**Background**

Survey and inspection crews carry cameras and laser scanners over quarries, building sites and power lines. They drive to the site, often after a passenger flight, unpack, fly several times and pack up again. They need a folding mapping quadcopter that one person can carry and make ready.

**Goals**

- Carry 1.5 kg of payload for 25 minutes on 750 W mean.
- Unfold, fold, and change batteries and payload by hand, without tools.
- Keep the rotors' vibration out of the camera.
- Fix position to a few centimetres by satellite.
- Still be able to land after any single battery fault.

**Constraints**

- Volume: 800 aircraft a year.
- Take-off mass: at most 8 kg with payload.
- Stowed, with batteries and without payload, it fits a case well 600 mm square and 220 mm deep.
- Each battery holds at most 160 Wh, the airlines' limit for carriage with their approval.
- The payload's plate slides into a dovetail 40 mm wide at its root and 5 mm deep, with 60 degree flanks. It needs supply at battery voltage and a data link.
- The payload may hang 170 mm below the mount with the aircraft standing.
- No single failure in the mount may drop the payload.
- Structural load: 34 N of thrust on any one rotor.
- It works in rain and dust, and in air up to 45 °C.

The maker assembles and tests in its own hall. It has a machine shop, and regular suppliers for castings, forgings, sheet metal, composites, plastics, rubber, springs, coatings, electronics and 3D printing.

The designer's answer:

**Energy, rotors and mass**

25 minutes at 750 W takes 0.42 h x 750 W = 315 Wh. One battery of that size breaks the 160 Wh limit, so there are two. Each has twelve 21700 cells: 12 x 3.6 V x 3.65 Ah = 158 Wh, at 21.6 V. Either can carry a landing alone, since 750 W / 21.6 V = 35 A against its 60 A fuse.

The power figure asks for large, slow rotors. Ideal hover power falls with diameter, so 400 mm rotors would take 750 x 553 / 400 = 1,040 W and land after 18 minutes. I take 553 mm discs. The axes stand 426.5 mm from the centre, which leaves 45 mm between the closest pair of discs.

Take-off mass is rated at 5,165 g plus the 1,500 g payload.

**Getting 917 mm into a 600 mm case**

The pods span 917 mm, so the arms must fold. Folded downward, an arm and its pod would reach 315 mm below the hinge, too deep for a 220 mm well. In mirrored pairs, two arms of that length would meet along one side of the body. So all four swing 139 degrees the same way, like a pinwheel, and each motor ends just beyond the next corner of the body.

That needs height. Each tube rises 45 mm through two bends, so its outer end passes 5 mm above the next corner of the deck. Fixed legs would make the stowed aircraft about 360 mm high, so they fold too.

**An arm hinge without play**

A rotor at 34 N puts 34 N x 283 mm = 9.6 N m on its hinge. A 5 mm hardened pin bears in two lugs of an aluminium block, 32.5 mm apart between centres, with 295 N on each.

Play matters more than strength. With a plain stop 29 mm from the pin, 0.1 mm of slack becomes 1 mm at the rotor. The arm therefore butts on disc springs pressing with 150 N, and an over-centre lever pulls it shut. The springs hold 150 N x 29 mm = 4.3 N m, against 1.1 N m of peak motor torque and 0.7 N m from a rotor canted by 4 degrees. A screwed collar would also remove the play, but takes many turns at every arm.

The tube is 30 x 1 mm 6061. At the socket's mouth it sees 34 N x 234.5 mm = 8 N m, or 12 MPa on 639 mm³. Strength doesn't set its diameter: the harness lies inside as a coil.

**Motor, pod and blades**

Hover takes at most 187 W / 366 rad/s = 0.51 N m per rotor at 3,500 rpm, even if all the power reached the shaft. A direct outrunner rated at 0.8 N m does this without a gearbox. Two 686 bearings carry the shaft. The lower takes the thrust, and the upper floats on a spring washer.

Each rotor is canted 4 degrees about its arm, so part of its thrust adds to its own reaction torque in yaw. A pin under the pod's sleeve sets the cant. Tube and pod are drilled for either hand, so one of each fits every corner.

The pod is glass-filled nylon, which lets the foil antennas in two of the spurs radiate. Aluminium limiters carry the motor screws' load, so creep can't slacken them. The blades pivot between two aluminium bars and fold back along the arm.

**Body and batteries**

A milled chassis and a moulded deck stand 36 mm apart, with the hinge blocks between them. Ten N m at a corner becomes 10 / 0.036 = 280 N of push and pull in their planes, and the electronics get the room between. Pocketing the 5 mm chassis to a 1.5 mm floor saves over 200 g.

Moulded walls and a lid close that room on foam gaskets, squeezed from 1.5 to 1 mm. The deck's screws float 0.4 mm in brass limiters, since nylon swells.

The batteries slide in from the rear under hooks on the deck, and a sprung tongue catches each tail. An ideal diode in each bay keeps a failed pack from draining the other.

**Payload and legs**

A rigid mount would pass the rotors' 58 Hz straight to the camera. The dovetail hangs instead on six silicone dampers between two plates. Three slack steel ropes catch the lower plate if the dampers let go. An eccentric lock clamps the payload, and a separate sprung catch stands in front of its plate.

All of these rely on the dovetail, so a crack in it could still drop the payload. A slack steel lanyard with a snap hook at each end, which comes with the aircraft, therefore ties the payload itself to the chassis. Its eye there is a 1 mm stainless plate under a corner post's screw, and reaches out past the chassis's edge. The hanging payload bends it with 15 N x 10 mm = 150 N mm, or 75 MPa on 2 mm³. It yields at 215 MPa, or 43 N, which a fall through the slack can pass, so its thickness must be worked out with the lanyard's length.

The legs are 8 x 6 mm carbon tubes. With the whole 65 N on one leg, the tube bends under 65 x sin 21° x 214 mm = 5 N m, which gives 147 MPa.

**Processes at 800 a year**

- Pods, blades, deck, body and battery cases are moulded, with draft. Accurate holes and tube seats are machined afterwards.
- Arm sockets and leg knuckles are die-cast in A380, then bored.
- Hinge blocks are sawn from an extrusion and milled.
- The chassis, one per aircraft, is milled from plate, without a mould.
- Hub bars, isolator plates and the lanyard's eye are flat, so they are laser-cut.
- Motors' windings and magnets, bearings, cells, avionics, antennas, leg tubes, disc springs and screws are bought.

**Wiring, assembly and service**

Each arm carries two power wires and a CAN pair. The harness is tied down in the hinge block and at the tube's outer end. Three coiled turns between them give the 36 mm that a fold takes. From the tube into the body its way is at least 12 mm wide, so the plugs pass, and the split grommets go in afterwards.

Boards go on the chassis first, then walls, posts, the lanyard's eye, hinge blocks, legs, arms and isolator. Lid and deck close the body, and propellers and batteries come last. Loops in the battery leads let the deck stand 100 mm off while they are unplugged.

**Check against the brief**

The drives' higher current limit asked for below, the lanyard and the case's straps aren't in the model that follows yet. That limit, the lanyard's eyes on aircraft and payload, the batteries' heat and the buyer's answer on flight time hold up its release.

- **Payload 1.5 kg:** not shown yet; the dampers' stretch under 15 N has to be worked out against the ropes' 4 mm of slack, and the mount load-tested.
- **25 minutes:** missed as soon as a landing reserve is kept. 315 Wh / 750 W gives 25 minutes only down to empty cells. My piece-by-piece estimate is also nearer 5.5 kg than 5.17 kg; then power is 750 x (7.03 / 6.67)^1.5 = 812 W, and time 23 minutes. Two 160 Wh batteries can't cure that. Does the buyer accept 0.8 x 315 Wh / 812 W = 19 minutes, with a fifth of the charge kept for landing? A third one wouldn't reach 25 either: it adds about 1.0 kg, and 7.03 + 1.0 = 8.03 kg, just over the 8 kg allowed, takes 750 x (8.03 / 6.67)^1.5 = 991 W, so 0.8 x 3 x 158 Wh / 991 W = 23 minutes.
- **8 kg:** met, 6.67 kg rated and about 7.0 kg by that estimate.
- **Stowed size:** met, within a 520 mm circle and about 180 mm high. Friction holds a folded arm only to about 20 degrees of tilt, so straps for the case come with each aircraft.
- **By hand, without tools:** met, though an arm swings home only once the next one is part way in, since its motor has to pass it. The same goes for the legs. Friction holds them part way, so one person can do it.
- **160 Wh:** met, 158 Wh.
- **Dovetail, supply and data:** met, 40 mm at the root, 5 mm deep, with 60 degree flanks, battery voltage through a 3 A fuse, and Ethernet.
- **170 mm under the mount:** met, 198 mm under the dovetail and 190 mm under the dampers' tabs.
- **Payload retention:** met by layout for a failed damper or lock, with ropes and catch to be pull-tested; missed for a cracked dovetail as long as the payload has no eye for the lanyard. Each payload needs one; its place sets the lanyard's length, and a drop test must follow.
- **Landing after a battery fault:** met on the mean current of 35 A; to be flown, and gently, since the 80 A peak is above one battery's 60 A fuse. The avionics therefore lowers the drives' current limit to keep either battery under 55 A, be it after a fault or beside an emptier one that its diode shuts out. That leaves a thrust of (55 A x 21.6 V / 812 W)^(2/3) = 1.3 times the weight, and 1.2 times once the battery has sunk to 19.2 V. The arms have no fuses of their own, because one that blew would bring the aircraft down.
- **34 N on a rotor:** met in the tube, where 34 N x 250.5 mm / 639 mm³ = 13 MPa triples to 40 MPa at a pin's hole, against 97 MPa in fatigue, and in the pin, with 295 N x 6.6 mm / 12.3 mm³ = 158 MPa against a yield of over 1,000 MPa; the rest of the path, from blades to deck, is to be tested. The drive's 18 A limit gives only (4 x 18 A x 21.6 V / 812 W)^(2/3) = 1.5 times the weight in total thrust, a modest reserve in gusts. For the usual 2 times at 7.03 kg, the limit must rise to about 812 W / (4 x 21.6 V) x 2^1.5 = 27 A, but less on full batteries so that no rotor passes 34 N, with motors, wires and fuses checked for it, since 27 A x 21.6 V = 583 W passes a motor's rated 500 W.
- **Vibration:** to be tested; the dampers isolate 58 Hz only if the loaded mount's own frequency, still to be calculated, is under 58 / √2 = 41 Hz.
- **Positioning:** to be tested. The two-band antenna stands on the nose; the batteries rise behind the lower 37 mm of its 50 mm and shade it to the rear.
- **Rain, dust and 45 °C:** rain and dust are to be tested; 45 °C is missed, by estimate, when one battery flies alone. The motors are open, with enamelled windings. A battery's power path runs hottest when it flies alone, an estimated 50 K or more above the air. At 45 °C that makes 95 °C, where its PC-ABS case softens: the heat spreader must grow, or the case take a more heat-resistant plastic. The cells' own heating has to be worked out too.
- **800 a year:** not shown yet; 3,200 pods and 6,400 blades a year suit moulds, but the hall's hours per aircraft are still to be added up.

design.py (build123d, millimetres) builds the pieces and their assembly, and ends with product, the parts list, where each made piece names the folder of its shop programs. Its other words: bodies: what moves as one, the first standing still; joins: how the copies of a body hold; joints: a tree, each at 0 in the pose drawn; stops: copies that meet at the end of a range; springs: their two ends; cables: drawn only; order: each copy with the way it comes from, and how far; show: about six seconds of the product at work; bends: pressed aside as the other moves; limbs: a latch, tab or flap that bends as part of its piece; carries: the load of its use; yearly: how many are made in a year; spec: the ratings, loads, sizes and flows of such a product; drives: what moves each axis; tools: tool points with their payload; balances: it walks, flies, swims or balances. Part 1 of 4:

FILE: design.py
"""Folding mapping quadcopter with two slide-in batteries and a payload isolator. The nose points to -y."""
import math
from functools import cache

from build123d import *


ADD, CUT, KEEP = Mode.ADD, Mode.SUBTRACT, Mode.INTERSECT
DRAFT = 1
M3_CLEAR, M25_CLEAR = 3.4, 2.9
PILOT_22 = 1.8  # pilot hole of the tapping screws
LIMITER_D = 4.5  # metal sleeves carry the screws' load through the nylon
DECK_LIMITER, DECK_LIMITER_HEAD, DECK_LIMITER_ROOM = (3.8, 5, 3), (6.2, 0.5), 7  # bore, outside, length; each screw floats 0.4 in it, for the deck's swelling
TIE_W, TIE_T, TIE_HEAD = 2.5, 1, (4.5, 3.5)  # cable tie
LEAD_IN = 0.4
BOARD_T = 1.6

# Heights above the floor
CHASSIS_Z, CHASSIS_T = 228, 5  # its top face
HINGE_H = 36  # between chassis and deck
ARM_Z = CHASSIS_Z + HINGE_H / 2
DECK_Z, DECK_T, DECK_WEB = CHASSIS_Z + HINGE_H, 5, 2
PACK_Z = DECK_Z + DECK_T

# Corners. In a corner's frame x runs out along the arm and y anticlockwise.
CORNER_ANGLES = (225, 315, 45, 135)
SPINS = (1, -1, 1, -1)  # 1: the rotor turns anticlockwise from above
BODY_HALF, DECK_HALF = 91, 88.5
EAR = [(147.5, -23.5, 6), (152.5, -17, 6), (152.5, 14, 3), (147, 19, 4), (106, 19, 4)]
POST_AT, POST_D, POST_THREAD, LUG_T = (97, 22), 8, 9, 4
POST_H = HINGE_H - LUG_T
BLOCK_SCREWS, BLOCK_DOWEL = [(112, -11), (110, 11.5), (142, 11.5)], (133, -11.5)
FOLD_AT, FOLD_ANGLE, FOLD_PIN_D = (144, -17), 139, 5
PIN_D, PIN_END, CLIP_GROOVE = FOLD_PIN_D - 0.04, 1.2, (4, 0.8)  # grooves for DIN 6799 4
CLIP_WAY = -45
PIN_GRIP, PIN_CLEAR, CLIP_ROOM = CHASSIS_T + HINGE_H, 5.5, 10  # the pin bears in the block alone, and passes chassis and deck freely
PIN_L = PIN_GRIP + 2 * (CLIP_GROOVE[1] + PIN_END)
BUTT_X, FLANK = 148, 17
# The arm butts on six disc springs in series. They are squeezed 0.7 of their 1.2 mm, to 150 N, and keep 115 N of pull in the latch.
BUTT_GAP, BUTT_Y, BUTT_DISCS, BUTT_SQUEEZE, BUTT_DISC = 0.5, 11.8, 6, 0.7, (4.2, 8, 0.4, 0.6)  # bore, outside, thickness, free height
BUTT_L = BUTT_DISCS * BUTT_DISC[3] - BUTT_SQUEEZE
BUTT_BORE, BUTT_CHAMFER = BUTT_DISC[1] + 0.4, 0.2
STUD_D, STUD_L, STUD_GUIDE, STUD_HEAD = 3.01, 4.5, (4, 3.3), (5.5, 1.2)  # a stud guides them within 0.1, and keeps about 70 N on them when the arm is folded
STUD_HOLE, STUD_ROOM = (2.98, BUTT_L + STUD_L + 0.5), (6.2, 2.4)
FOLD_PAST, FOLD_HUMP = round(math.degrees(BUTT_GAP / (2 * FLANK)), 2), 0.35  # degrees past open: to the solid stop, and as the latch goes over centre
BARREL_D, BUSH_D, BUSH_L, BUSH_FLANGE, BUSH_FLANGE_D = 12, 6, 8, 0.5, 10
FORK_T, FORK_X, FORK_Y, FORK_CUTTER = 3.5, 137, -10.3, 5  # the block's two lugs, and the gap between them
FORK_HALF, FORK_RAMP_X, FORK_RAMP = HINGE_H / 2 - FORK_T, FOLD_AT[0] + 2.8, 20  # each lug leads the bush in, by 0.8
# Two disc springs are captive under the lower bush's flange. The fork squeezes them 0.5 of their 0.7 mm, to 280 N, which brakes the fold with 0.4 N m.
FOLD_DISCS, FOLD_DISC, FOLD_DISC_H = 2, (6.2, 12.5, 0.5, 0.85), 0.6
BARREL_TOP, BARREL_UNDER = FORK_HALF - BUSH_FLANGE, BUSH_FLANGE + FOLD_DISCS * FOLD_DISC_H - FORK_HALF
BARREL_FACES, BARREL_STOCK, LUG_ROOM = {1: BARREL_TOP, -1: BARREL_UNDER}, 0.4, 13
SOCKET_H = HINGE_H - 2.2
SOCKET_END, TUBE_PIN_X, SOCKET_DOTS = 192, 176, [(165, -8), (165, 8)]
TUBE_PIN_L = 4  # a short pin above and below leaves the bore free for the harness
SOCKET_WALL, SOCKET_WAY = 3.5, 14  # its butt, and the hole for the harness
PLUG_WAY = 12  # the least bore on the harness's way, which its XT30 plug passes

# Over-centre latch
LINK_AT, LEVER_AT, LATCH_PIN_D = (153, 21), (131, 21), 3
LEVER_H, LINK_H, LINK_BAR = 18.6, 26, 3.3
NOSE_REACH, NOSE_R, PAST_CENTRE = 5.5, 2.2, 15  # the lever opens over a hump of 0.25 mm, with 8 N at its tail
LEVER_OPEN, LINK_OPEN = 67, 92
LINK_MOUTH, LINK_STOP, LINK_RAMP = 3.9, 5.6, 8  # from the lever's pin: the edge of the link's back, the end of the lug that stops the nose, and the top of the ramp
PAD_SCREWS = (-6.5, -12.5)
LEVER_FACE, PAD_T = 3.8, 2

# Arm tube
TUBE_D, TUBE_WALL = 30, 1  # wall
SOCKET_SEAT = POD_SEAT = TUBE_D + 0.2
TUBE_START, TUBE_END, BEND_X = 160, 390.5, 194
COIL_R, COIL_TURNS, COIL_SPAN = 9.5, 3, (0.13, 0.83)  # the harness is set as a coil in the tube, which gives the 36 mm of a fold and draws them back
ANCHOR_FLANGE, ANCHOR_DEPTH, ANCHOR_SPOUT = 1.5, 6.5, (6, 8.6, 6)  # a bung in the tube's end holds it there; bore, outside and length of its spout
ARM_RISE, BEND_R, BEND_ANGLE = 45, 82, 30  # the straight between the bends is 1.5 diameters
ARM_SLOPE = (ARM_RISE - 2 * BEND_R * (1 - math.cos(math.radians(BEND_ANGLE)))) / math.sin(math.radians(BEND_ANGLE))
ARM_LEVEL = TUBE_END - BEND_X - 2 * BEND_R * math.sin(math.radians(BEND_ANGLE)) - ARM_SLOPE * math.cos(math.radians(BEND_ANGLE))

# Pod and motor, measured from the point where the rotor's axis crosses the tube's
ROTOR_X, CANT = 426.5, 4
POD_D, POD_WALL, POD_TOP, POD_BOTTOM = 64, 2, 17, -4.5
SLEEVE_X, SLEEVE_HALF, TUBE_STOP = -83.5, 17.2, TUBE_END + ANCHOR_FLANGE - ROTOR_X
CLAMP_XS, CLAMP_Y, CLAMP_H, SLIT, SLIT_END = (-76, -54), 20.2, 6, 1.2, -45
FLARE_ROWS = [(-46, 16.6, 6.8, 6.8), (-40, 17.1, 7, 7), (-34, 17.9, 7.6, 7.6), (-28, 19.6, 9.2, 9.4), (-22, 22.8, 12.4, 13.4)]  # x, half width, foot and head of the facet
WAY_D, WAY_Z = PLUG_WAY, 4  # for the harness
CANT_PINS, CANT_PIN_D, CANT_PIN_L = {1: -52, -1: -60}, 3, 4  # by the rotor's spin: the hole under the sleeve that meets the tube's at that cant
SPUR_TIP, DRAIN_X = -35, -4.5
SPUR_ROWS = [(-24, 7, 10, POD_BOTTOM + 2), (-17.5, 4.5, 9.4, -17), (-8.5, -0.5, 8, SPUR_TIP)]  # from x, to x, half width, z
SPUR_WALL, LINK_ARMS = POD_WALL - 0.2, (0, 3)  # a link antenna stands upright in the spur of a front and a rear arm
LENS_X, LENS_A, LENS_B = 19.5, 11, 16
MOTOR_D, BASE_Z, BASE_FLANGE, BASE_TOP, TUBE_TOP = 52, 15, 58.8, 28.5, 45.5
FIN_GROOVES, FIN_GROOVE_W, FIN_ROOT = (20, 23, 26), 1.5, 46
MOTOR_PCR, MOTOR_SCREWS, DRIVE_SCREWS = 19.5, (60, 120, 240, 300), (0, 180)
MOTOR_SCREW_Z = 6  # under their heads
WELL_PCR, WELL_D, WELL_FLOOR, PHASE_WELLS = 15.5, 11.5, FIN_GROOVES[0], (30, 150, 270)
WELLS, WELL_DRAIN, DRAIN_Z = range(30, 360, 60), 1.4, WELL_FLOOR + FIN_GROOVE_W / 2  # each well drains into the lowest groove
RIM_Z, RIM_BORE, SEAL, SEAL_Z, SEAL_GROOVE = 13.8, 55, (57, 1), 14.6, (57.4, 1.3)  # an O-ring in the base's rim seals the pod
SHAFT_D, BEARING_D, BEARING_W, BEARING_LAND = 6, 13, 5, 11.5  # bearing 686
BEARING_SEAT = BEARING_D - 0.012  # N7: the lower bearing takes the thrust
FLOAT_SEAT, PRELOAD_GAP = BEARING_D + 0.01, 0.6  # H7: the upper one floats on a spring washer
STATOR_D, STATOR_BORE, STATOR_Z, STATOR_H, SLOTS, POLES = 45, 17, 31.5, 10, 18, 24
RING_Z, RING_TOP, RING_BORE = 29.5, 44, 49.6
BELL_UNDER, BELL_TOP, BELL_BOSS, BELL_RIM, SPOKE_W = 46, 51, 21, 46.6, 4
SHAFT_Z, SHAFT_HEAD, SHAFT_HEAD_H, SHAFT_THREAD, SHIM_T = 14.7, 9, 1.5, 7, 0.5
SHAFT_RUN, SHAFT_PRESS = SHAFT_D + 0.002, SHAFT_D + 0.03  # k5 in the bearings, pressed in the bell
SPACER_BORE, SPACER_D, SPACER_L = 6.1, 8, TUBE_TOP - BASE_Z - 2 * BEARING_W
DRIVE_D, DRIVE_GAP = 56, 3

# Propeller
HUB_PCR, PIVOT_R, LOWER_BAR_T, UPPER_BAR_T = 7.5, 30, 4, 2.5
ROOT_D, ROOT_H, SLEEVE_D, SLEEVE_L, WASHER_T = 18, 7, 5, 8, 0.5
ROOT_BUSH_D = 9  # a bronze bush spreads the blade's pull and flap moment in the nylon
BLADE_Z = BELL_TOP + LOWER_BAR_T + WASHER_T + ROOT_H / 2
UPPER_BAR_Z = BELL_TOP + LOWER_BAR_T + SLEEVE_L
PITCH, BLADE_FOLD = 178, 110
ROTOR_PHASES = (87.5, 89, 89, 89)
# span from the pivot, leading edge, trailing edge, height of the leading edge, thickness, and pitch as a multiple of the nominal one
BLADE_ROWS = [(5, 6.5, -6.5, 0.4, 4.0, 0.1), (20, 13, -13, 0.6, 4.2, 0.4), (37, 17, -22, 0.6, 4.2, 0.74), (55, 17, -29, 0.4, 4.0, 1.04), (85, 16.5, -25, 0.4, 3.6, 1.2),
              (135, 15.5, -17, 0.4, 3.0, 1.35), (190, 14, -9.5, 0.4, 2.3, 1.35), (246, 12, -2.5, 0.4, 1.6, 1.2)]

# Leg, measured from the point where its pin crosses under the arm
LEG_AT, FOOT_X, LEG_TOP_X, LEG_D = (115.5, 0, 215), 217, 18, 8  # LEG_TOP_X: where the tube's line is as high as the pin
LEG_SKEW, LEG_FOLD, LEG_PIN_D = 35, 109, 4  # the plane of folding, from the arm
LEG_LEAN = math.degrees(math.atan2(FOOT_X - LEG_AT[0] - LEG_TOP_X, LEG_AT[2]))
LEG_LENGTH = LEG_AT[2] / math.cos(math.radians(LEG_LEAN))
KNUCKLE_Y, KNUCKLE_D, KNUCKLE_W, KNUCKLE_FACE = (-7.4, 4.4), 9.6, 13, 30.5
KNUCKLE_L, LEG_SEAT, FOOT_SEAT = 17, 4, 4
CHEEKS, CHEEK_T = (-7.5, 5.2), 3.7
BRACKET_TOP, BRACKET_T, BRACKET_NOSE = CHASSIS_Z - CHASSIS_T - LEG_AT[2], 3, 34.5
# Four disc springs lie in a pocket of the knuckle, shut in by a thrust washer. The cheeks squeeze them 0.4 of their 1 mm, to 75 N, which brakes the leg with 95 N mm.
LEG_DISCS, LEG_DISC, LEG_DISC_H, BRAKE_POCKET, BRAKE_WASHER_T = 4, (4.2, 8, 0.3, 0.55), 0.45, 8.1, 2
BRAKE_FLOOR, CHEEK_RAMP = CHEEKS[1] - BRAKE_WASHER_T - LEG_DISCS * LEG_DISC_H, (0.8, 2.2)  # the cheek leads the washer in
LOCK_AT, LOCK_W, LOCK_OPEN, LOCK_PIN_D, LOCK_BOSS, LUG_W, LUG_D = (35.5, 0, -8), 12, 16, 2.5, 8.8, 5, 5.8
TAB_X, TAB_TOP, NIB_W, NIB_H, FORK_Z = (-0.8, 2), 15.3, 4, 4, (-19.6, -17.6)
SPRING_Z, SPRING_L, SPRING_D, SPRING_WIRE = -14.5, 7.5, 4.6, 0.6

# Body
GASKET_GAP, SHELL_TOP, LID_TOP, SHELL_WALL, LID_CHAMFER = 1, 31, 35, 1.8, 2.4
LID_Z = SHELL_TOP + GASKET_GAP
SHELL_CORNER, SHELL_ROUND = [(102, -14.7), (102, 10), (88, 17)], 5.5
GASKET_T, GASKET_W, FLOOR_T = 1.5, 3.4, 1.5
PORT_X, PORT_Z, PORT_W, PORT_H = 16, 9.5, 13, 7.5
GROMMET_HOLE, COAX_HOLE, COAX_D, PAYLOAD_LEAD_D = PLUG_WAY, 4.5, 1.8, 3.2  # the plugs pass these holes before the split grommets go in
PAYLOAD_LEADS = [(PAYLOAD_LEAD_D, -2.5, 0), (PAYLOAD_LEAD_D, 2.5, 0)]  # power, data
ARM_LEADS = [(2.4, 1.7, -1.2), (2.4, -1.7, -1.2), (2, 0, 1.9), (1.13, -2, 1.3)]  # plus, minus, CAN, antenna: diameter and place in the grommet
PACK_LEADS = [(3.2, 2, -1.2), (3.2, -2, -1.2), (1.4, 0, -3.2)]
SIDE_BOSS_D, SIDE_BOSS_X = 19, (91.6, 95)
ANTENNA_Y, ANTENNA_Z, ANTENNA_D, ANTENNA_H = -88.5, 11, 33, 50
ANTENNA_SCREWS, STALK_SCREWS, STALK_FLANGE, STALK_FLOOR = [(-12, -7.5), (12, -7.5)], [(-4.5, 2.5), (4.5, 2.5)], 37, 3.2
STALK_RIBS, STALK_RIB_T = 12, 1.2
SOCKET_Y, SOCKET_SCREW, HOOD_SCREW_X = -75.5, 17.5, 79
HOOK_YS, HOOK_L, HOOK_FLARE, HOOK_LAP = (-40, 34), 14, 8, 1.6
CATCH_XS, CATCH_ROOT, CATCH_W, CATCH_T, CATCH_TOOTH, CATCH_GAP, CATCH_BEND = (-36, 36), 48, 16, 3, 2.2, 0.5, 3.6
SPACER_H = 6
POWER_AT, POWER_SIZE, POWER_SCREWS = (0, -43), (96, 60), [(-43, -16), (43, -16), (-43, 16), (43, 16)]
RECEIVER_AT, RECEIVER_SIZE, RECEIVER_SCREWS = (69, 10), (30, 52), [(0, -21.5), (0, 21.5)]
AVIONICS_AT, AVIONICS_SIZE, AVIONICS_SCREWS = (0, 20), (96, 58, 19), [(-38, -33.5), (38, -33.5), (-38, 33.5), (38, 33.5)]
RADIO_AT, RADIO_SIZE, RADIO_SCREWS = (-69, -8), (30, 46, 10), [(0, -27.5), (0, 27.5)]
PEDESTAL = (-28, 28, -4, 36)
LEAD_HOLE, LEAD_D, VENT_HOLE = (-18, 66), 16, (14, 68)

# Battery, measured from its sole: x from its middle, y from the body's
PACK_X, PACK_W, PACK_H, PACK_FRONT, PACK_REAR = 44, 83, 48, -70, 91
PACK_WALL, PACK_SEAM, RAIL_T, PACK_CREASE = 1.8, 6.5, 2, 17
PACK_RIM = 2.1  # the shell's wall where it is welded over the base's
WELD_SHEAR, WELD_DEPTH = 0.3, 1.5  # as moulded, the base's shoulder is this much wider than the shell's mouth, and stands this far above the seam
WELD_BEAD = 1.1  # its melt ends under the shell's rim, clear of the hooks
RAIL_END = HOOK_YS[-1] + HOOK_L / 2 + HOOK_FLARE + 2  # the grooves over the rails end here, so that the tail cannot enter the hooks
SHELF_Z, SCOOP_Y, SCOOP_HALF = 35.5, -45, 33
CELL_D, CELL_L, CELL_PITCH, CELL_Y, CELL_Z = 21.2, 70.2, 21.5, -42, 13.4  # 21700 cell
CELL_RISE = CELL_PITCH * math.sin(math.radians(60))
CELLS = [(CELL_Y + (i + layer / 2) * CELL_PITCH, CELL_Z + layer * CELL_RISE) for i in range(6) for layer in (0, 1)]
STRIP_T, CRADLE_X = 0.3, 22
INSULATOR_T, END_RIB_YS = 0.5, (-22, 16, 50)  # ribs hold the cells endwise through a sheet over their strips
BLOCK_HALF = CELL_L / 2 + STRIP_T + INSULATOR_T
TAPS = [(CELL_Y + (i + 0.75) * CELL_PITCH, 27 + i) for i in range(5)]  # y and z of the balance lead on each link strip
TAP_NODES = range(len(TAPS), 0, -1)  # how many pairs of cells lie between minus and each of these strips: plus is at the nose
SENSORS, SENSOR_L = [(-10, 3), (-6, 7)], 8  # x, and the cell ahead of it: a thermistor between two cells of the upper and of the lower half
TERMINALS = [(CELLS[i][0], 12) for i in (0, 10)]  # of the plus and minus leads on the end strips
MONITOR_AT, MONITOR_SIZE, MONITOR_SCREWS = (0, -55.5, 27.5), (72, 21), [(-31, 0), (31, 0)]
MONITOR_PAD_T, SPREADER_T, SPREADER_HALF, SPREADER_SPAN = 2, 1, 35, (-15.5, 6.5)  # a plate on the nose's wall cools the monitor's power path
SPREADER_TAB, SPREADER_REACH, SPREADER_R = (-28.4, -5.4), 11.5, 1  # its x runs against the battery's
DISPLAY_X, BUTTON_X, GRILLE_DEPTH = -4, 21, 1.3
GRILLE_PITCH, GRILLE_CELL = (5.6, 2.6), (4.4, 2.2)
PLUG_W, PLUG_Z, PLUG_H, SOCKET_DEPTH = 26, 3, 7, 12

# Isolator and dovetail
ISOLATOR_AT, DAMPER_R, DAMPER_PAIR, STAR_ANGLES = (0, -36.5), 62, 11, (90, 210, 330)
STAR_T, STAR_GAP, STAR_SCREW_R, DAMPER_H, DAMPER_NECK = 2, 3, 40, 9.5, 7
UPPER_STAR_Z = CHASSIS_Z - CHASSIS_T - STAR_GAP - STAR_T
LOWER_STAR_Z = UPPER_STAR_Z - DAMPER_H - STAR_T
TETHER_D, TETHER_STOP, TETHER_SLACK = 1.5, (6, 2.5), 4  # three steel ropes catch the payload if the dampers let go
TETHER_L = 2 * (STAR_T + TETHER_STOP[1]) + DAMPER_H + TETHER_SLACK
TETHER_LOW = STAR_T + TETHER_STOP[1] - TETHER_L
DOVETAIL_SIZE, DOVETAIL_W, DOVETAIL_DEPTH, DOVETAIL_ANGLE = (60, 48, 8), 40, 5, 60  # payload bus dovetail
DOVETAIL_SCREWS, CONNECTOR_SCREWS = [(-25, -18), (25, -18), (-25, 18), (25, 18)], [(-10, 19), (10, 19)]
RELEASE_AT, RELEASE_T, RELEASE_OPEN, RELEASE_D, RELEASE_FLAT = (25, 0), 4, 90, 18, 5.4
RELEASE_SHIM, RELEASE_DISCS, RELEASE_DISC_H = 0.2, 2, 0.4  # disc springs like the leg's press with 100 N, and keep the lock where it is set with 150 N mm
RELEASE_ROOM = (10, 10.3, RELEASE_T + RELEASE_SHIM)  # from this x outward, half as wide, deep
RELEASE_SHOULDER = RELEASE_ROOM[2] + RELEASE_DISCS * RELEASE_DISC_H
# The cam rises 0.6 over its last 30 degrees, at a self-locking 6 degrees, so it clamps a plate that is up to 0.3 off its size.
RELEASE_PIVOT, RELEASE_THROW = 4, (1.2, 125)  # its centre lies this far off the pivot, at this angle
STOP_PINS = [(-15.6, 14), (15.6, 14)]  # the payload's plate stops on two pins
# A leaf on the lower plate drops its tooth in front of the payload's plate, whatever the lock does. A finger lifts it with 12 N.
SAFETY_T, SAFETY_R, SAFETY_X, SAFETY_Y, SAFETY_BITE = 0.8, 3.2, 12, (-33, -24.2), 2.2  # its bend starts at this x
SAFETY_ROOT, SAFETY_TAB, SAFETY_LIFT = -21, (3, 10.5, -48), 4
SAFETY_DROP = STAR_T + DOVETAIL_SIZE[2] - DOVETAIL_DEPTH + SAFETY_BITE

# Where the wires land, in each board's own frame
BAY_PADS, BAY_PLUG_L, BAY_PLUG_Z = [((s * 31, -s * 3.6), (s * 31, s * 3.6)) for s in (-1, 1)], 12, 4.2  # plus, minus of an XT60 at each side; how far its plug stands out, and how high
BAY_DATA = [(s * 23, -10.8) for s in (-1, 1)]
ARM_SIDES = ((-1, -1), (1, -1), (1, 1), (-1, 1))
ARM_PADS, CAN_PLUGS = [((s * 34, t * 19.5), (s * 34, t * 24.5)) for s, t in ARM_SIDES], [(s * 42.5, t * 24.5) for s, t in ARM_SIDES]
AVIONICS_PLUG, PAYLOAD_PLUG, PACK_BUS_PLUG = (8.5, 25.5), (-13, 25.5), (-3.5, 18.2)
DRIVE_PADS, DRIVE_PLUG, BRIDGE_R = ((-14.6, -8.4), (-19, -11)), (-18.5, 11), 9.4
MONITOR_PADS = {"cells plus": (32, -7.3), "plus": (2, -7.5), "minus": (-4, -7.5), "cells minus": (-11, -7.5), "second minus": (-31, -7.3), "outlet plus": (22, 7.5), "outlet minus": (26, 7.5)}
BALANCE_PLUG, DATA_PLUG, DISPLAY_PLUG = (-20.5, 1.5), (-23, -4.8), (-4, -1.4)
SENSOR_WAYS = [("TS2", "X3"), ("TS1", "GND")]
BALANCE_WAYS = [f"B{node}" for node in TAP_NODES] + [net for pair in SENSOR_WAYS for net in pair]  # along x at 1 mm: the taps in the order of their strips, then each thermistor's pair
RECEIVER_PLUG, RECEIVER_JACK = (0, 14), (9, -16)
WIRE_HOLES = {1.5: 2.15, 2.5: 3}  # plated, for a wire of so many mm2


def polar(r, angle, at=(0, 0)):
    return at[0] + r * math.cos(math.radians(angle)), at[1] + r * math.sin(math.radians(angle))


def turned(point, angle):
    """A point of the plan turned about the origin; a corner radius after x and y stays."""
    c, s = math.cos(math.radians(angle)), math.sin(math.radians(angle))
    return (point[0] * c - point[1] * s, point[0] * s + point[1] * c, *point[2:])


def all_corners(points):
    return [turned(p, angle) for angle in CORNER_ANGLES for p in points]


def shifted(points, by):
    return [(p[0] + by[0], p[1] + by[1], *p[2:]) for p in points]


def inset(points, by):
    """An anticlockwise polygon with every side moved inward; the radius of an outside corner shrinks with it."""
    moved = []
    for a, b, c in zip(points[-1:] + points, points, points[1:] + points[:1]):
        n, m = (Vector(p[1] - q[1], q[0] - p[0]).normalized() for p, q in ((a, b), (b, c)))
        way = (n + m) * (by / (1 + n.dot(m)))
        moved.append((b[0] + way.X, b[1] + way.Y, *(max(r - by, 0.5) for r in b[2:])))
    return moved


def level(z):
    return Plane.XY.offset(z)


def side(y):
    """A plane across y, with x and z as its axes; it looks to -y."""
    return Plane.XZ.offset(-y)


def end(x):
    """A plane across x, with y and z as its axes."""
    return Plane.YZ.offset(x)


def outline(points, r=0, on=Plane.XY):
    """A polygon with its corners rounded by r, or by a third number in the point."""
    if sum(a[0] * b[1] - a[1] * b[0] for a, b in zip(points, points[1:] + points[:1])) < 0:
        points = points[::-1]
    corners, edges = [], []
    for a, b, c in zip(points[-1:] + points, points, points[1:] + points[:1]):
        at, radius = Vector(*b[:2]), b[2] if len(b) > 2 else r
        back, ahead = ((Vector(*p[:2]) - at).normalized() for p in (a, c))
        half = math.radians(back.get_angle(ahead)) / 2
        run, rise = radius / math.tan(half), radius / math.sin(half) - radius
        corners.append([at + back * run, at + (back + ahead).normalized() * rise, at + ahead * run] if radius else [at])
    for corner, following in zip(corners, corners[1:] + corners[:1]):
        if len(corner) > 1:
            edges.append(Edge.make_three_point_arc(*corner))
        edges.append(Edge.make_line(corner[-1], following[0]))
    return Sketch([on * Face(Wire(edges))])


def slab(x0, x1, y0, y1, r=0, on=Plane.XY):
    return outline([(x0, y0), (x1, y0), (x1, y1), (x0, y1)], r, on)


def discs(d, spots=((0, 0),), on=Plane.XY):
    with BuildSketch(on) as sketch:
        with Locations(*[p[:2] for p in spots]):
            Circle(d / 2)
    return sketch.sketch


def slots(w, pairs, on=Plane.XY):
    """Round-ended strips, each from one centre to the other."""
    with BuildSketch(on) as sketch:
        for a, b in pairs:
            with Locations(((a[0] + b[0]) / 2, (a[1] + b[1]) / 2)):
                SlotCenterToCenter(math.dist(a, b), w, rotation=math.degrees(math.atan2(b[1] - a[1], b[0] - a[0])))
    return sketch.sketch


def oval(length, w, at=(0, 0), on=Plane.XY):
    return slots(w, [((at[0] - (length - w) / 2, at[1]), (at[0] + (length - w) / 2, at[1]))], on)


def prisms(sketch, depth, draft):
    """The solids of a sketch drawn out along its normal, backward if depth is negative; with draft they narrow as they go."""
    solids = []
    for face in sketch.faces():
        way = face.normal_at() * math.copysign(1, depth)
        solid = Solid.extrude(face, way * abs(depth))
        if draft:
            flanks = [f for f in solid.faces() if abs(f.normal_at().dot(way)) < 0.5]
            solid = solid.draft(flanks, Plane(face.center(), z_dir=way), draft)
        solids.append(solid)
    return solids


def pull(sketch, depth, draft=0, mode=ADD):
    """Extrudes a sketch into the part."""
    if draft:
        add(prisms(sketch, depth, draft), mode=mode)
    else:
        extrude(sketch, depth, mode=mode)


def pull_both(sketch, depth, draft=DRAFT, mode=ADD):
    """Extrudes it to both sides of the parting line."""
    add(prisms(sketch, depth, draft) + prisms(sketch, -depth, draft), mode=mode)


def lathe(points, mode=ADD, on=Plane.XY):
    """Revolves a profile of (diameter, z) about the plane's z."""
    profile = outline([(p[0] / 2, *p[1:]) for p in points], on=Plane(on.origin, on.x_dir, -on.y_dir))
    revolve(profile, Axis(on.origin, on.z_dir), mode=mode)


def blend(sections, mode=ADD):
    loft([s.face() for s in sections], ruled=True, mode=mode)


def ear_points(half):
    """The outline that chassis and deck share: four sides and four ears."""
    reach = half * math.sqrt(2)
    return all_corners([(reach + EAR[0][1], EAR[0][1], 4), *EAR, (reach - 28.5, 28.5, 4)])


def shell_points():
    reach = BODY_HALF * math.sqrt(2)
    return all_corners([(108, 108 - reach, SHELL_ROUND), *SHELL_CORNER, (SHELL_CORNER[-1][0], reach - SHELL_CORNER[-1][0], SHELL_ROUND)])


# ---------------------------------------------------------------- arm hinge and latch (corner frame, z = 0 on the arm's axis)

NOSE = polar(NOSE_REACH, PAST_CENTRE)
HOOK_X, HOOK_Y = LEVER_AT[0] + NOSE[0] + NOSE_R, LEVER_AT[1] + NOSE[1] + NOSE_R
HOOK_H = LEVER_H - 0.6
CHANNEL_W, CHANNEL_FLOOR = 13.6, -6  # the harness's way through the block
BLOCK_POCKET, BLOCK_POCKET_DEPTH, BLOCK_THREAD = ((115.5, 0), (138.5, 0)), 9.5, 8.5


BLOCK_SLOT, BLOCK_SLOT_W, BLOCK_SLOT_DEPTH = ((131.5, -7), (131.5, 7)), 6, 3
FORK_R = 5
CHANNEL_R, TIE_X, TIE_HOLE, BUNDLE_D = 3, 120, 3, 6.2  # the harness bends round the channel's mouth, and is tied down on its floor
TIE_HOLES = [(TIE_X, s * (BUNDLE_D + TIE_T) / 2) for s in (-1, 1)]
CHANNEL_NOSE = (BUTT_X - BUTT_GAP - CHANNEL_R, -CHANNEL_W / 2 - CHANNEL_R)


def block_profile():
    """The extrusion, with the stop of the folded arm, the lugs of the pin, and the hook that the lever's nose seats under."""
    (x, y), butt = FOLD_AT, BUTT_X - BUTT_GAP
    return outline([(106, -15.5, 3), (117, -15.5, 2), (120, -10.5, 2), (124, -10.5, 2), (126.5, y, 1), (x - FORK_R, y, 0.5), (x - FORK_R, y - FORK_R, 4.4), (x + FORK_R, y - FORK_R, 4.9), (x + FORK_R, y + 2.2, 2),
                    (butt, y + 4.2, 1), (butt, FLANK, 0.5), (144.6, FLANK, 0.8), (143, HOOK_Y + 2, 2), (137.2, HOOK_Y + 2, 0.6), (137.2, HOOK_Y, 0.6), (HOOK_X, HOOK_Y, 0.8), (HOOK_X, FLANK, 2),
                    (136, 10.5, 2), (118, 10.5, 2), (115, 16, 2), (106, 16, 3)])


def fork_gap(on=Plane.XY):
    """The room for the arm's barrel, seen from the side."""
    lug = [(FORK_X, FORK_HALF, FORK_CUTTER / 2), (FORK_RAMP_X, FORK_HALF), polar(6, FORK_RAMP, (FORK_RAMP_X, FORK_HALF))]
    return outline(lug + [(x, -z, *r) for x, z, *r in lug[::-1]], on=on)


def countersink(d, at, z, way=1):
    """The lead-in of a hole along z, whose mouth looks up (1) or down."""
    lathe([(0, z), (d + 2 * LEAD_IN, z), (d, z - way * LEAD_IN), (0, z - way * LEAD_IN)], CUT, Plane((*at, 0)))


def make_hinge_block():
    half = HINGE_H / 2
    with BuildPart() as block:
        extrude(block_profile(), half, both=True)
        for s in (1, -1):
            pull(slab(130, BUTT_X, FLANK, HOOK_Y + 3, on=level(s * HOOK_H / 2)), s * half, mode=CUT)
        pull(fork_gap(side(FORK_Y)), 15, mode=CUT)
        pull(slots(BLOCK_SLOT_W, [BLOCK_SLOT], side(FOLD_AT[1])), -BLOCK_SLOT_DEPTH, mode=CUT)
        pull(slab(105, BUTT_X + 1, -CHANNEL_W / 2, CHANNEL_W / 2, on=level(CHANNEL_FLOOR)), HINGE_H, mode=CUT)
        pull(slab(CHANNEL_NOSE[0], BUTT_X, CHANNEL_NOSE[1], 0, on=level(CHANNEL_FLOOR)) - discs(2 * CHANNEL_R, [CHANNEL_NOSE], level(CHANNEL_FLOOR)), HINGE_H, mode=CUT)
        pull(slots(CHANNEL_W, [BLOCK_POCKET], level(-half)), BLOCK_POCKET_DEPTH, mode=CUT)
        pull(discs(TIE_HOLE, TIE_HOLES, level(-half)), half, mode=CUT)
        pull(discs(3, BLOCK_SCREWS, level(half)), -BLOCK_THREAD, mode=CUT)
        pull(discs(3, BLOCK_SCREWS, level(-half)), BLOCK_THREAD, mode=CUT)
        pull(discs(3, [BLOCK_DOWEL], level(-half)), 7, mode=CUT)
        pull(discs(FOLD_PIN_D, [FOLD_AT], level(-half)), HINGE_H, mode=CUT)
        countersink(FOLD_PIN_D, FOLD_AT, half)
        lathe([(0, 0), (BUTT_BORE + 2 * BUTT_CHAMFER, 0), (BUTT_BORE + 2 * BUTT_CHAMFER, BUTT_GAP), (BUTT_BORE, BUTT_GAP + BUTT_CHAMFER), (BUTT_BORE, BUTT_L), (STUD_HOLE[0], BUTT_L), STUD_HOLE,
               (0, STUD_HOLE[1])], CUT, Plane((BUTT_X, BUTT_Y, 0), z_dir=(-1, 0, 0)))
    return block.part


def make_arm_socket(machined=True):
    half, flat = SOCKET_H / 2, FLANK - 0.5
    cast = {s: z + s * BARREL_STOCK for s, z in BARREL_FACES.items()}
    with BuildPart() as socket:
        # square at the hinge, running out round on the tube
        pull_both(slab(BUTT_X, SOCKET_END + 1, -FLANK, FLANK), half)
        lathe([(0, BUTT_X), (40, BUTT_X), (40, 165), (2 * flat + 0.4, 186), (2 * flat, SOCKET_END), (0, SOCKET_END)], KEEP, Plane.YZ)
        # barrel, the lug that stops the folded arm, and the eye of the latch
        for z in cast.values():
            pull(discs(BARREL_D, [FOLD_AT]) - slab(0, FOLD_AT[0] - BARREL_D / 2 + 0.4, -30, 0), z, DRAFT)  # with a flat for the gate
        pull_both(outline([FOLD_AT, (*polar(11, FOLD_ANGLE - 180, FOLD_AT), 1), (158, -FLANK + 1.5), (151, -12), (146, -12)]), -BARREL_UNDER - 0.3)
        pull_both(slots(7, [((LINK_AT[0], FLANK - 1), LINK_AT)]), LEVER_H / 2)
        for s in (1, -1):
            pull(discs(LUG_ROOM + 0.1, [FOLD_AT], level(cast[s])), s * 5, -2, CUT)  # room for the block's lug
            pull(discs(4.2, [(153, -17.2)], level(s * half)), s * (3 - half), 2, CUT)
        pull(slab(157, 170, -8, -5.5, 0.8, level(half)), -1.2, 3, CUT)
        seat = (SOCKET_SEAT, SOCKET_SEAT) if machined else (SOCKET_SEAT - 2.2, SOCKET_SEAT - 0.5)
        mouth = [(seat[1], SOCKET_END - LEAD_IN - (SOCKET_SEAT - seat[1]) / 2), (SOCKET_SEAT + 2 * LEAD_IN, SOCKET_END)]
        lathe([(0, BUTT_X), (SOCKET_WAY, BUTT_X), (SOCKET_WAY + 0.6, BUTT_X + SOCKET_WALL), (27.2, BUTT_X + SOCKET_WALL, 1), (27.8, TUBE_START), (seat[0], TUBE_START), *mouth, (0, SOCKET_END)], CUT, Plane.YZ)
        pull(discs(6, [(BUTT_Y, 0)], end(BUTT_X + SOCKET_WALL - 0.5)), 2.5, 3)  # backs the room for the stud's head
        if machined:
            for s, z in BARREL_FACES.items():
                pull(discs(LUG_ROOM, [FOLD_AT], level(z)), s * 5, mode=CUT)
            pull(discs(BUSH_D, [FOLD_AT], level(-half)), SOCKET_H, mode=CUT)
            countersink(BUSH_D, FOLD_AT, BARREL_TOP)
            pull(discs(LATCH_PIN_D, [LINK_AT], level(-LEVER_H / 2)), LEVER_H, mode=CUT)
            pull(discs(3, [(TUBE_PIN_X, 0)], level(-half)), SOCKET_H, mode=CUT)
            lathe([(0, 0), (STUD_ROOM[0], 0), STUD_ROOM, (0, STUD_ROOM[1] + 0.3 * STUD_ROOM[0])], CUT, Plane((BUTT_X, BUTT_Y, 0), z_dir=(1, 0, 0)))
            pull(discs(2, SOCKET_DOTS, side(-FLANK)), -1.2, mode=CUT)
        else:
            for z in cast.values():
                pull(discs(BUSH_D - 0.6, [FOLD_AT], level(z)), -z, 2, CUT)
    return socket.part


def stud_profile():
    """From the tip that is pressed into the block to the underside of the head."""
    (guide, high), tip = STUD_GUIDE, -STUD_L
    return [(STUD_D - 2 * LEAD_IN, tip), (STUD_D, tip + LEAD_IN), (STUD_D, 0), (guide, 0), (guide, high), (STUD_HEAD[0], high)]


def make_butt_stud():
    """z = 0 is the shoulder, which stops on the floor of the springs' bore."""
    top = STUD_GUIDE[1] + STUD_HEAD[1]
    with BuildPart() as stud:
        lathe([(0, -STUD_L), *stud_profile(), (STUD_HEAD[0], top), (0, top)])
    return stud.part


def make_hinge_pin():
    tip, (root, wide) = PIN_L / 2, CLIP_GROOVE
    end_ = [(PIN_D, tip - PIN_END - wide), (root, tip - PIN_END - wide), (root, tip - PIN_END), (PIN_D, tip - PIN_END), (PIN_D, tip - 0.4), (PIN_D - 0.8, tip), (0, tip)]
    with BuildPart() as pin:
        lathe([(d, -z) for d, z in end_[::-1]] + end_)
    return pin.part


def make_corner_post():
    h = POST_H
    with BuildPart() as post:
        lathe([(3, 0), (POST_D - 0.6, 0), (POST_D, 0.3), (POST_D, h - 0.3), (POST_D - 0.6, h), (3, h), (3, h - POST_THREAD), (0, h - POST_THREAD), (0, POST_THREAD), (3, POST_THREAD)])
    return post.part


LINK_L, LINK_BACK = LINK_AT[0] - LEVER_AT[0], HOOK_Y + 2.06 - LINK_AT[1]

def make_latch_link(machined=True):
    """A channel from the socket's eye to the lever; the origin is on its first pin."""
    with BuildPart() as link:
        pull(outline([(3.7, -3.8, 3.6), (3.7, LINK_BACK + 2), (LINK_RAMP - LINK_L, LINK_BACK + 2), (-LINK_L - 3.7, 3.5, 2), (-LINK_L - 3.7, -3.8, 3.6)], on=level(-LINK_H / 2)), LINK_H)
        pull(slab(-LINK_L - 4.2, 3.7, -LINK_H / 2, LINK_H / 2, on=side(LINK_BACK + 2)), 12, DRAFT, KEEP)
        pull(slab(-40, 20, LINK_BAR - LINK_H / 2 - 0.2, LINK_H / 2 - LINK_BAR + 0.2, on=side(-4)), -4 - LINK_BACK, DRAFT, CUT)
        pull(slab(-40, LINK_MOUTH - LINK_L, LINK_BAR - LINK_H / 2 - 0.04, LINK_H / 2 - LINK_BAR + 0.04, on=side(LINK_BACK)), -3, mode=CUT)
        pull(slab(LINK_MOUTH - LINK_L, LINK_STOP - LINK_L, 1 - LINK_H / 2, LINK_H / 2 - 1, on=side(LINK_BACK)), LINK_BACK - HOOK_Y + LINK_AT[1])
        if machined:
            pull(discs(LATCH_PIN_D + 0.1, [(0, 0), (-LINK_L, 0)], level(-LINK_H / 2)), LINK_H, mode=CUT)
    return link.part


LEVER_TAIL = Plane((-23, 4.9, 0), x_dir=(10, -2.2, 0), z_dir=(2.2, 10, 0))


def make_latch_lever(machined=True):
    """The origin is on its pin; the nose lies past the line of the two pins."""
    with BuildPart() as lever:
        pull_both(discs(2 * LEVER_FACE), LEVER_H / 2)
        pull_both(slots(2 * NOSE_R, [((0, 0), NOSE)]), LEVER_H / 2)
        pull_both(outline([(0, LEVER_FACE), (-18, LEVER_FACE, 6), (-28, 6, 0.8), (-28.5, 3.6, 0.8), (-15.5, -0.6, 3), (0, -0.6)]), LEVER_H / 2, 0.5)
        pull(slab(-3.6, 3.6, -6, 6, 1, LEVER_TAIL) - discs(5, on=LEVER_TAIL), -0.5, 15, CUT)  # a sunk panel with a round boss
        for s in (1, -1):
            pull(discs(LATCH_PIN_D - 0.4, on=level(s * LEVER_H / 2)), -s * LEVER_H / 2, DRAFT, CUT)
        if machined:
            pull(discs(LATCH_PIN_D, on=level(-LEVER_H / 2)), LEVER_H, mode=CUT)
            pull(discs(PILOT_22, [(x, 0) for x in PAD_SCREWS], side(LEVER_FACE)), 6, mode=CUT)
    return lever.part


def make_lever_pad():
    """The thumb pad on the latch lever."""
    with BuildPart() as pad:
        pull(outline([(-3.6, -5, 1.5), (-3.6, 6.5, 1.5), (-17.5, 6.5, 1.5), (-17.5, 2, 2), (-12, -7.5, 2)]), PAD_T, 5)
        pull(discs(2.4, [(x, 0) for x in PAD_SCREWS]), PAD_T, mode=CUT)
    return pad.part


def arm_path():
    """The tube's centre line, in the plane of x and z."""
    with BuildLine(Plane.XZ) as path:
        run = Line((TUBE_START, 0), (BEND_X, 0))
        run = JernArc(run @ 1, run % 1, BEND_R, BEND_ANGLE)
        run = Line(run @ 1, run @ 1 + (run % 1) * ARM_SLOPE)
        run = JernArc(run @ 1, run % 1, BEND_R, -BEND_ANGLE)
        Line(run @ 1, run @ 1 + (run % 1) * ARM_LEVEL)
    return path.wire()


def cant_hole(spin):
    """The pin's hole in the tube: from its axis, down through the wall at that spin's cant."""
    return Plane(Pos(ROTOR_X + CANT_PINS[spin], 0, ARM_RISE) * Rot(180 + spin * CANT, 0, 0))


def make_arm_tube():
    with BuildPart() as tube:
        with BuildSketch(end(TUBE_START)):
            Circle(TUBE_D / 2)
            Circle(TUBE_D / 2 - TUBE_WALL, mode=CUT)
        sweep(path=arm_path())
        pull(discs(3, [(TUBE_PIN_X, 0)], level(-TUBE_D)), 2 * TUBE_D, mode=CUT)
        for spin in CANT_PINS:
            pull(discs(CANT_PIN_D, on=cant_hole(spin)), TUBE_D, mode=CUT)
    return tube.part


# ---------------------------------------------------------------- pod and motor

def spur_sections(wall):
    return [slab(x0 + wall * 1.05, x1 - wall, wall - y, y - wall, 3 - wall, level(z + wall * (z == SPUR_TIP))) for x0, x1, y, z in SPUR_ROWS]


def flare_section(x, wide, eave, ridge):
    flank = [(wide - 0.1, POD_BOTTOM + 0.2), (wide, 0), (wide - 0.02 * eave, eave), (ridge, POD_TOP - 0.2)]
    return outline(flank + [(-y, z) for y, z in flank[::-1]], on=end(x))


def sleeve_end():
    """The sleeve's hollow runs on beyond the tube, up to the pod's wall."""
    return prisms(discs(28.2, on=end(TUBE_STOP - 0.5)), 8, DRAFT)[0].cut(*prisms(discs(POD_D - 0.6, on=level(-20)), 40, 0), *prisms(slab(TUBE_STOP + 1.5, 0, -20, 20, on=level(POD_BOTTOM + POD_WALL)), -20, 0))


def make_pod(machined=True):
    h, floor = SLEEVE_HALF, POD_BOTTOM + POD_WALL
    screws = [polar(MOTOR_PCR, a) for a in MOTOR_SCREWS]
    ears = [(x, CLAMP_Y) for x in CLAMP_XS]
    with BuildPart() as pod:
        lathe([(0, POD_BOTTOM), (POD_D - 0.3, POD_BOTTOM, 1.2), (POD_D, 0), (POD_D - 0.7, POD_TOP - 1), (POD_D - 2.6, POD_TOP), (0, POD_TOP)])
        # the sleeve: faceted above, round below, flaring into the pod
        facets = [(h, 0), (h - 0.2, 7.2), (7.2, h - 0.1), (-7.2, h - 0.1), (0.2 - h, 7.2), (-h, 0), (0.2 - h, -7.2, 14), (-7.2, -h, 14), (7.2, -h, 14), (h - 0.2, -7.2, 14)]
        pull(outline(facets, on=end(SLEEVE_X)), TUBE_STOP + 4 - SLEEVE_X)
        pull(outline([(TUBE_STOP + 4, POD_BOTTOM), (TUBE_STOP + 3.2, -h - 1), (TUBE_STOP + 6, -h - 1)], on=side(h + 1)), 2 * h + 2, mode=CUT)
        loft([flare_section(*row).face() for row in FLARE_ROWS])
        pull_both(slots(6.4, [((x, CLAMP_Y - 3), (x, CLAMP_Y)) for x in CLAMP_XS]), CLAMP_H)
        pull_both(slab(CLAMP_XS[0], SLIT_END - 1, 16, 18.8, 0.8), 2.4)  # lips along the slit
        # the spur, and its keel to the sleeve
        blend(spur_sections(0))
        pull(slab(TUBE_STOP + 2, -17, -1.2, 1.2, on=level(POD_BOTTOM)), -8, DRAFT)
        lathe([(0, floor), (POD_D - 2 * POD_WALL - 1.6, floor, 1), (BASE_FLANGE + 0.2, BASE_Z), (BASE_FLANGE + 0.25, POD_TOP - 0.8), (BASE_FLANGE + 2, POD_TOP + 1), (0, POD_TOP + 1)], CUT)
        blend(spur_sections(SPUR_WALL), CUT)
        pull(discs(1.5, [(DRAIN_X, 0)], level(SPUR_TIP)), POD_WALL, mode=CUT)  # drain
        # four bosses carry the motor, each with a limiter between the screw and the base
        pull(discs(9.4, screws, level(floor)), 10.5, DRAFT)
        pull(discs(7.3, screws, level(8)), BASE_Z - 8, 0.5)
        pull(discs(6.3, screws, level(POD_BOTTOM)), MOTOR_SCREW_Z - POD_BOTTOM, DRAFT, CUT)
        pull(discs(LIMITER_D, screws, level(BASE_Z)), MOTOR_SCREW_Z - BASE_Z, mode=CUT)
        with BuildSketch(level(POD_BOTTOM)):
            with Locations((LENS_X, 0)):
                Ellipse(LENS_A - 2.5, LENS_B - 2.5)
        extrude(amount=POD_WALL, mode=CUT)
        # tube seat, way for the harness, slit and clamp screws
        seat = (POD_SEAT, POD_SEAT) if machined else (POD_SEAT - 0.4, POD_SEAT - 1.4)
        lathe([(0, SLEEVE_X), (POD_SEAT + 2 * LEAD_IN, SLEEVE_X), (seat[0], SLEEVE_X + LEAD_IN + (POD_SEAT - seat[0]) / 2), (seat[1], TUBE_STOP), (0, TUBE_STOP)], CUT, Plane.YZ)
        add(sleeve_end(), mode=CUT)
        pull(slots(1.9, [((-31, s * 16.4), (-27.4, s * 17.3)) for s in (-1, 1)], level(POD_BOTTOM - 6)), 18.6, 0.5, CUT)  # cores the flare
        pull(discs(WAY_D, [(0, WAY_Z)], end(TUBE_STOP)), 7, mode=CUT)
        pull(slab(SLEEVE_X - 1, SLIT_END, 12, 26, on=level(-SLIT / 2)), SLIT, mode=CUT)
        pull(discs(M25_CLEAR, ears), CLAMP_H, mode=CUT)
        pull(discs(3.5, ears), -CLAMP_H, mode=CUT)
        if machined:
            pull(discs(CANT_PIN_D, [(x, 0) for x in CANT_PINS.values()]), -h - 1, mode=CUT)
    return pod.part


def spindle(wall):
    with BuildPart() as solid:
        with BuildSketch():
            Ellipse(LENS_A - wall, LENS_B - wall)
            split(bisect_by=Plane.YZ)
        revolve(axis=Axis.Y)
    return solid.part


def make_light_dome():
    """Half a spindle under the pod, with a spigot for the pod's window; z = 0 is the pod's underside."""
    with BuildPart() as dome:
        add(spindle(0))
        add(spindle(3.9), mode=CUT)
        split(bisect_by=Plane.XY, keep=Keep.BOTTOM)
        with BuildSketch():
            Ellipse(LENS_A - 2.55, LENS_B - 2.55)
            Ellipse(LENS_A - 3.9, LENS_B - 3.9, mode=CUT)
        extrude(amount=POD_WALL)
    return dome.part


def base_profile(grooved=True):
    fins = [p for z in FIN_GROOVES if grooved for p in ((MOTOR_D, z), (FIN_ROOT, z), (FIN_ROOT, z + FIN_GROOVE_W), (MOTOR_D, z + FIN_GROOVE_W))]
    seal = [(BASE_FLANGE, SEAL_Z), (SEAL_GROOVE[0], SEAL_Z), (SEAL_GROOVE[0], SEAL_Z + SEAL_GROOVE[1]), (BASE_FLANGE, SEAL_Z + SEAL_GROOVE[1])] if grooved else []
    return [(BASE_FLANGE - 0.6, RIM_Z), (BASE_FLANGE, RIM_Z + 0.3), *seal, (BASE_FLANGE, POD_TOP), (MOTOR_D, FIN_GROOVES[0] - 0.8), *fins, (MOTOR_D, BASE_TOP), (19, BASE_TOP), (19, STATOR_Z),
            (STATOR_BORE - 0.04, STATOR_Z), (STATOR_BORE - 0.04, TUBE_TOP - 0.4), (STATOR_BORE - 0.84, TUBE_TOP)]


def bearing_seat(d, mouth, depth):
    """From the mouth to the shoulder."""
    return [(BEARING_D + 0.6, mouth), (d, mouth + math.copysign(0.3, depth)), (d, mouth + depth), (BEARING_LAND, mouth + depth)]


UPPER_SEAT, LOWER_SEAT = bearing_seat(FLOAT_SEAT, TUBE_TOP, -BEARING_W - PRELOAD_GAP), bearing_seat(BEARING_SEAT, BASE_Z, BEARING_W)


def make_motor_base():
    with BuildPart() as base:
        lathe([*base_profile(), *UPPER_SEAT, *LOWER_SEAT[::-1], (RIM_BORE, BASE_Z), (RIM_BORE, RIM_Z)])
        pull(discs(WELL_D, [polar(WELL_PCR, a) for a in WELLS], level(WELL_FLOOR)), BASE_TOP - WELL_FLOOR, mode=CUT)
        for a in WELLS:
            pull(Rot(0, 0, a) * discs(WELL_DRAIN, [(0, DRAIN_Z)], end(FIN_ROOT / 2)), -3, mode=CUT)
        pull(discs(3, [polar(WELL_PCR, a) for a in PHASE_WELLS], level(BASE_Z)), WELL_FLOOR - BASE_Z, mode=CUT)
        pull(discs(3, [polar(MOTOR_PCR, a) for a in MOTOR_SCREWS + DRIVE_SCREWS], level(BASE_Z)), BASE_TOP - BASE_Z, mode=CUT)
    return base.part


def bell_windows():
    with BuildSketch() as windows:
        Circle(BELL_RIM / 2 - 0.2)
        Circle(BELL_BOSS / 2 + 0.3, mode=CUT)
        for angle in (45, 135):
            Rectangle(MOTOR_D, SPOKE_W, rotation=angle, mode=CUT)
        fillet(windows.vertices(), 2.2)
    return windows.sketch


BELL_SPIGOT = RING_TOP - 1.5
HUB_SCREWS = [polar(HUB_PCR, 45 + 90 * i) for i in range(4)]


def bell_profile():
    """The spigot up to the rim, and the crown from the rim to the boss."""
    return ([(RING_BORE - 0.64, BELL_SPIGOT), (RING_BORE - 0.04, BELL_SPIGOT + 0.3), (RING_BORE - 0.04, RING_TOP), (MOTOR_D, RING_TOP)],
            [(MOTOR_D, RING_TOP + 1.8), (MOTOR_D - 0.6, RING_TOP + 2.1), (BELL_RIM, RING_TOP + 2.1), (BELL_BOSS, BELL_TOP)])


def make_motor_bell():
    spigot, crown = bell_profile()
    with BuildPart() as bell:
        lathe([(SHAFT_D, BELL_UNDER), (BELL_BOSS, BELL_UNDER), (BELL_RIM, RING_TOP), (BELL_RIM, BELL_SPIGOT), *spigot, *crown, (SHAFT_D, BELL_TOP)])
        pull(bell_windows(), BELL_TOP, mode=CUT)
        pull(discs(3, HUB_SCREWS), BELL_TOP, mode=CUT)
    return bell.part


def make_flux_ring():
    with BuildPart() as ring:
        lathe([(RING_BORE, RING_Z), (MOTOR_D - 0.6, RING_Z), (MOTOR_D, RING_Z + 0.3), (MOTOR_D, RING_TOP), (RING_BORE, RING_TOP)])
    return ring.part


def make_motor_shaft():
    run, press = SHAFT_RUN, SHAFT_PRESS
    with BuildPart() as shaft:
        lathe([(3, SHAFT_Z), (run - 0.6, SHAFT_Z), (run, SHAFT_Z + 0.3), (run, BELL_UNDER), (press, BELL_UNDER + 0.3), (press, BELL_TOP), (SHAFT_HEAD, BELL_TOP),
               (SHAFT_HEAD, BELL_TOP + SHAFT_HEAD_H - 0.3), (SHAFT_HEAD - 0.6, BELL_TOP + SHAFT_HEAD_H), (0, BELL_TOP + SHAFT_HEAD_H), (0, SHAFT_Z + SHAFT_THREAD), (3, SHAFT_Z + SHAFT_THREAD)])
    return shaft.part


def make_bearing_spacer():
    with BuildPart() as spacer:
        lathe([(SPACER_BORE, 0), (SPACER_D, 0), (SPACER_D, SPACER_L), (SPACER_BORE, SPACER_L)])
    return spacer.part


def make_stator():
    with BuildPart() as stator:
        with BuildSketch(level(STATOR_Z)):
            Circle(STATOR_D / 2)
            Circle(STATOR_D / 2 - 1.2, mode=CUT)
            with PolarLocations(STATOR_D / 2, SLOTS, 180 / SLOTS):
                Rectangle(4, 1.6, mode=CUT)
            with PolarLocations(16.5, SLOTS):
                Rectangle(10.4, 2)
            Circle(12)
            Circle(STATOR_BORE / 2, mode=CUT)
        extrude(amount=STATOR_H)
    return stator.part


def make_winding():
    coil = slab(-2.3, 2.3, STATOR_Z - 2, STATOR_Z + STATOR_H + 2, 2, end(13.6)) - slab(-1, 1, STATOR_Z, STATOR_Z + STATOR_H, on=end(13.6))
    with BuildPart() as winding:
        lathe([(25, STATOR_Z - 1.8), (29, STATOR_Z - 1.8), (29, STATOR_Z - 0.6), (25, STATOR_Z - 0.6)])  # the links between the coils
        with PolarLocations(0, SLOTS):
            add(prisms(coil, 7.3, 0))
    return winding.part


def make_magnet_ring():
    with BuildPart() as magnets:
        with BuildSketch(level(STATOR_Z - 0.5)):
            Circle(RING_BORE / 2 - 0.02)
            Circle(STATOR_D / 2 + 0.35, mode=CUT)
            with PolarLocations(STATOR_D / 2, POLES):
                Rectangle(3.8, 1, mode=CUT)
        extrude(amount=STATOR_H + 1)
    return magnets.part


def drive_outline():
    return discs(DRIVE_D) - discs(10) - discs(7.8, [polar(MOTOR_PCR, a) for a in MOTOR_SCREWS])


def make_drive_board():
    with BuildPart() as board:
        pull(drive_outline(), BOARD_T)
        pull(discs(3.2, [polar(MOTOR_PCR, a) for a in DRIVE_SCREWS]), BOARD_T, mode=CUT)
        pull(discs(WIRE_HOLES[1.5], [*DRIVE_PADS, *(polar(WELL_PCR, a) for a in PHASE_WELLS)]), BOARD_T, mode=CUT)
    return board.part


# ---------------------------------------------------------------- propeller

PIVOTS_AT = [(-PIVOT_R, 0), (PIVOT_R, 0)]


def bar_outline(end_r, waist):
    """A hub bar: round ends at the pivots and a wider middle."""
    with BuildSketch() as bar:
        with BuildLine():
            for s in (1, -1):
                ThreePointArc((s * PIVOT_R, -s * end_r), (s * (PIVOT_R + end_r), 0), (s * PIVOT_R, s * end_r))
                Polyline((s * PIVOT_R, s * end_r), (s * 12, s * waist), (-s * 12, s * waist), (-s * PIVOT_R, s * end_r))
        make_face()
    return bar.sketch


def make_lower_bar(drilled=True):
    with BuildPart() as bar:
        pull(bar_outline(7.5, 10), LOWER_BAR_T)
        for s in (1, -1):
            pull(outline([(s * 12, -4.5), (s * 23, -3), (s * 23, 3), (s * 12, 4.5)], 2.5), LOWER_BAR_T, mode=CUT)
        pull(discs(SHAFT_HEAD + 0.1), LOWER_BAR_T, mode=CUT)
        if drilled:
            pull(discs(3.2, HUB_SCREWS + PIVOTS_AT), LOWER_BAR_T, mode=CUT)
    return bar.part


def make_upper_bar(drilled=True):
    with BuildPart() as bar:
        pull(bar_outline(6, 9), UPPER_BAR_T)
        for s in (1, -1):
            pull(outline([(s * 11.5, -5.8), (s * 23, -3.9), (s * 23, 3.9), (s * 11.5, 5.8)], 2), UPPER_BAR_T, mode=CUT)
            pull(oval(17, 4.6, (0, s * 3.9)), UPPER_BAR_T, mode=CUT)
        if drilled:
            pull(discs(3.2, PIVOTS_AT), UPPER_BAR_T, mode=CUT)
    return bar.part


def blade_line(row, offset):
    """Points from the leading to the trailing edge: on the camber line (offset 0), the back (1) or the face (-1)."""
    span, lead, trail, z, thick, share = row
    chord, points = lead - trail, []
    drop = chord * share * PITCH / (2 * math.pi * (PIVOT_R + span))
    for t, full in ((0, 0), (0.06, 0.55), (0.18, 0.9), (0.35, 1), (0.55, 0.84), (0.78, 0.48), (1, 0)):
        camber = 0.16 * chord * t * (1 - t) * min(span / 40, 1)
        points.append(Vector(span, lead - t * chord, z - t * drop + camber + offset * (0.4 + full * (thick / 2 - 0.4))))
    return points


def blade_curve(row, offset):
    return Edge.make_spline(blade_line(row, offset), parameters=[0, 0.08, 0.2, 0.36, 0.55, 0.78, 1])


def blade_rows():
    """The rows at even steps, on curves that never overshoot the given ones."""
    rates = [[(v - u) / (b[0] - a[0]) for u, v in zip(a, b)] for a, b in zip(BLADE_ROWS, BLADE_ROWS[1:])]
    slopes = [rates[0], *([2 * p * q / (p + q) if p * q > 0 else 0 for p, q in zip(a, b)] for a, b in zip(rates, rates[1:])), rates[-1]]
    rows = []
    for a, b, p, q in zip(BLADE_ROWS, BLADE_ROWS[1:], slopes, slopes[1:]):
        h = b[0] - a[0]
        steps = round(h / 14 + 0.4)
        for t in (i / steps for i in range(steps)):
            rows.append([(1 + 2 * t) * (1 - t) ** 2 * u + t * (1 - t) ** 2 * h * m + t * t * (3 - 2 * t) * v + t * t * (t - 1) * h * n for u, v, m, n in zip(a, b, p, q)])
    return rows + [BLADE_ROWS[-1]]
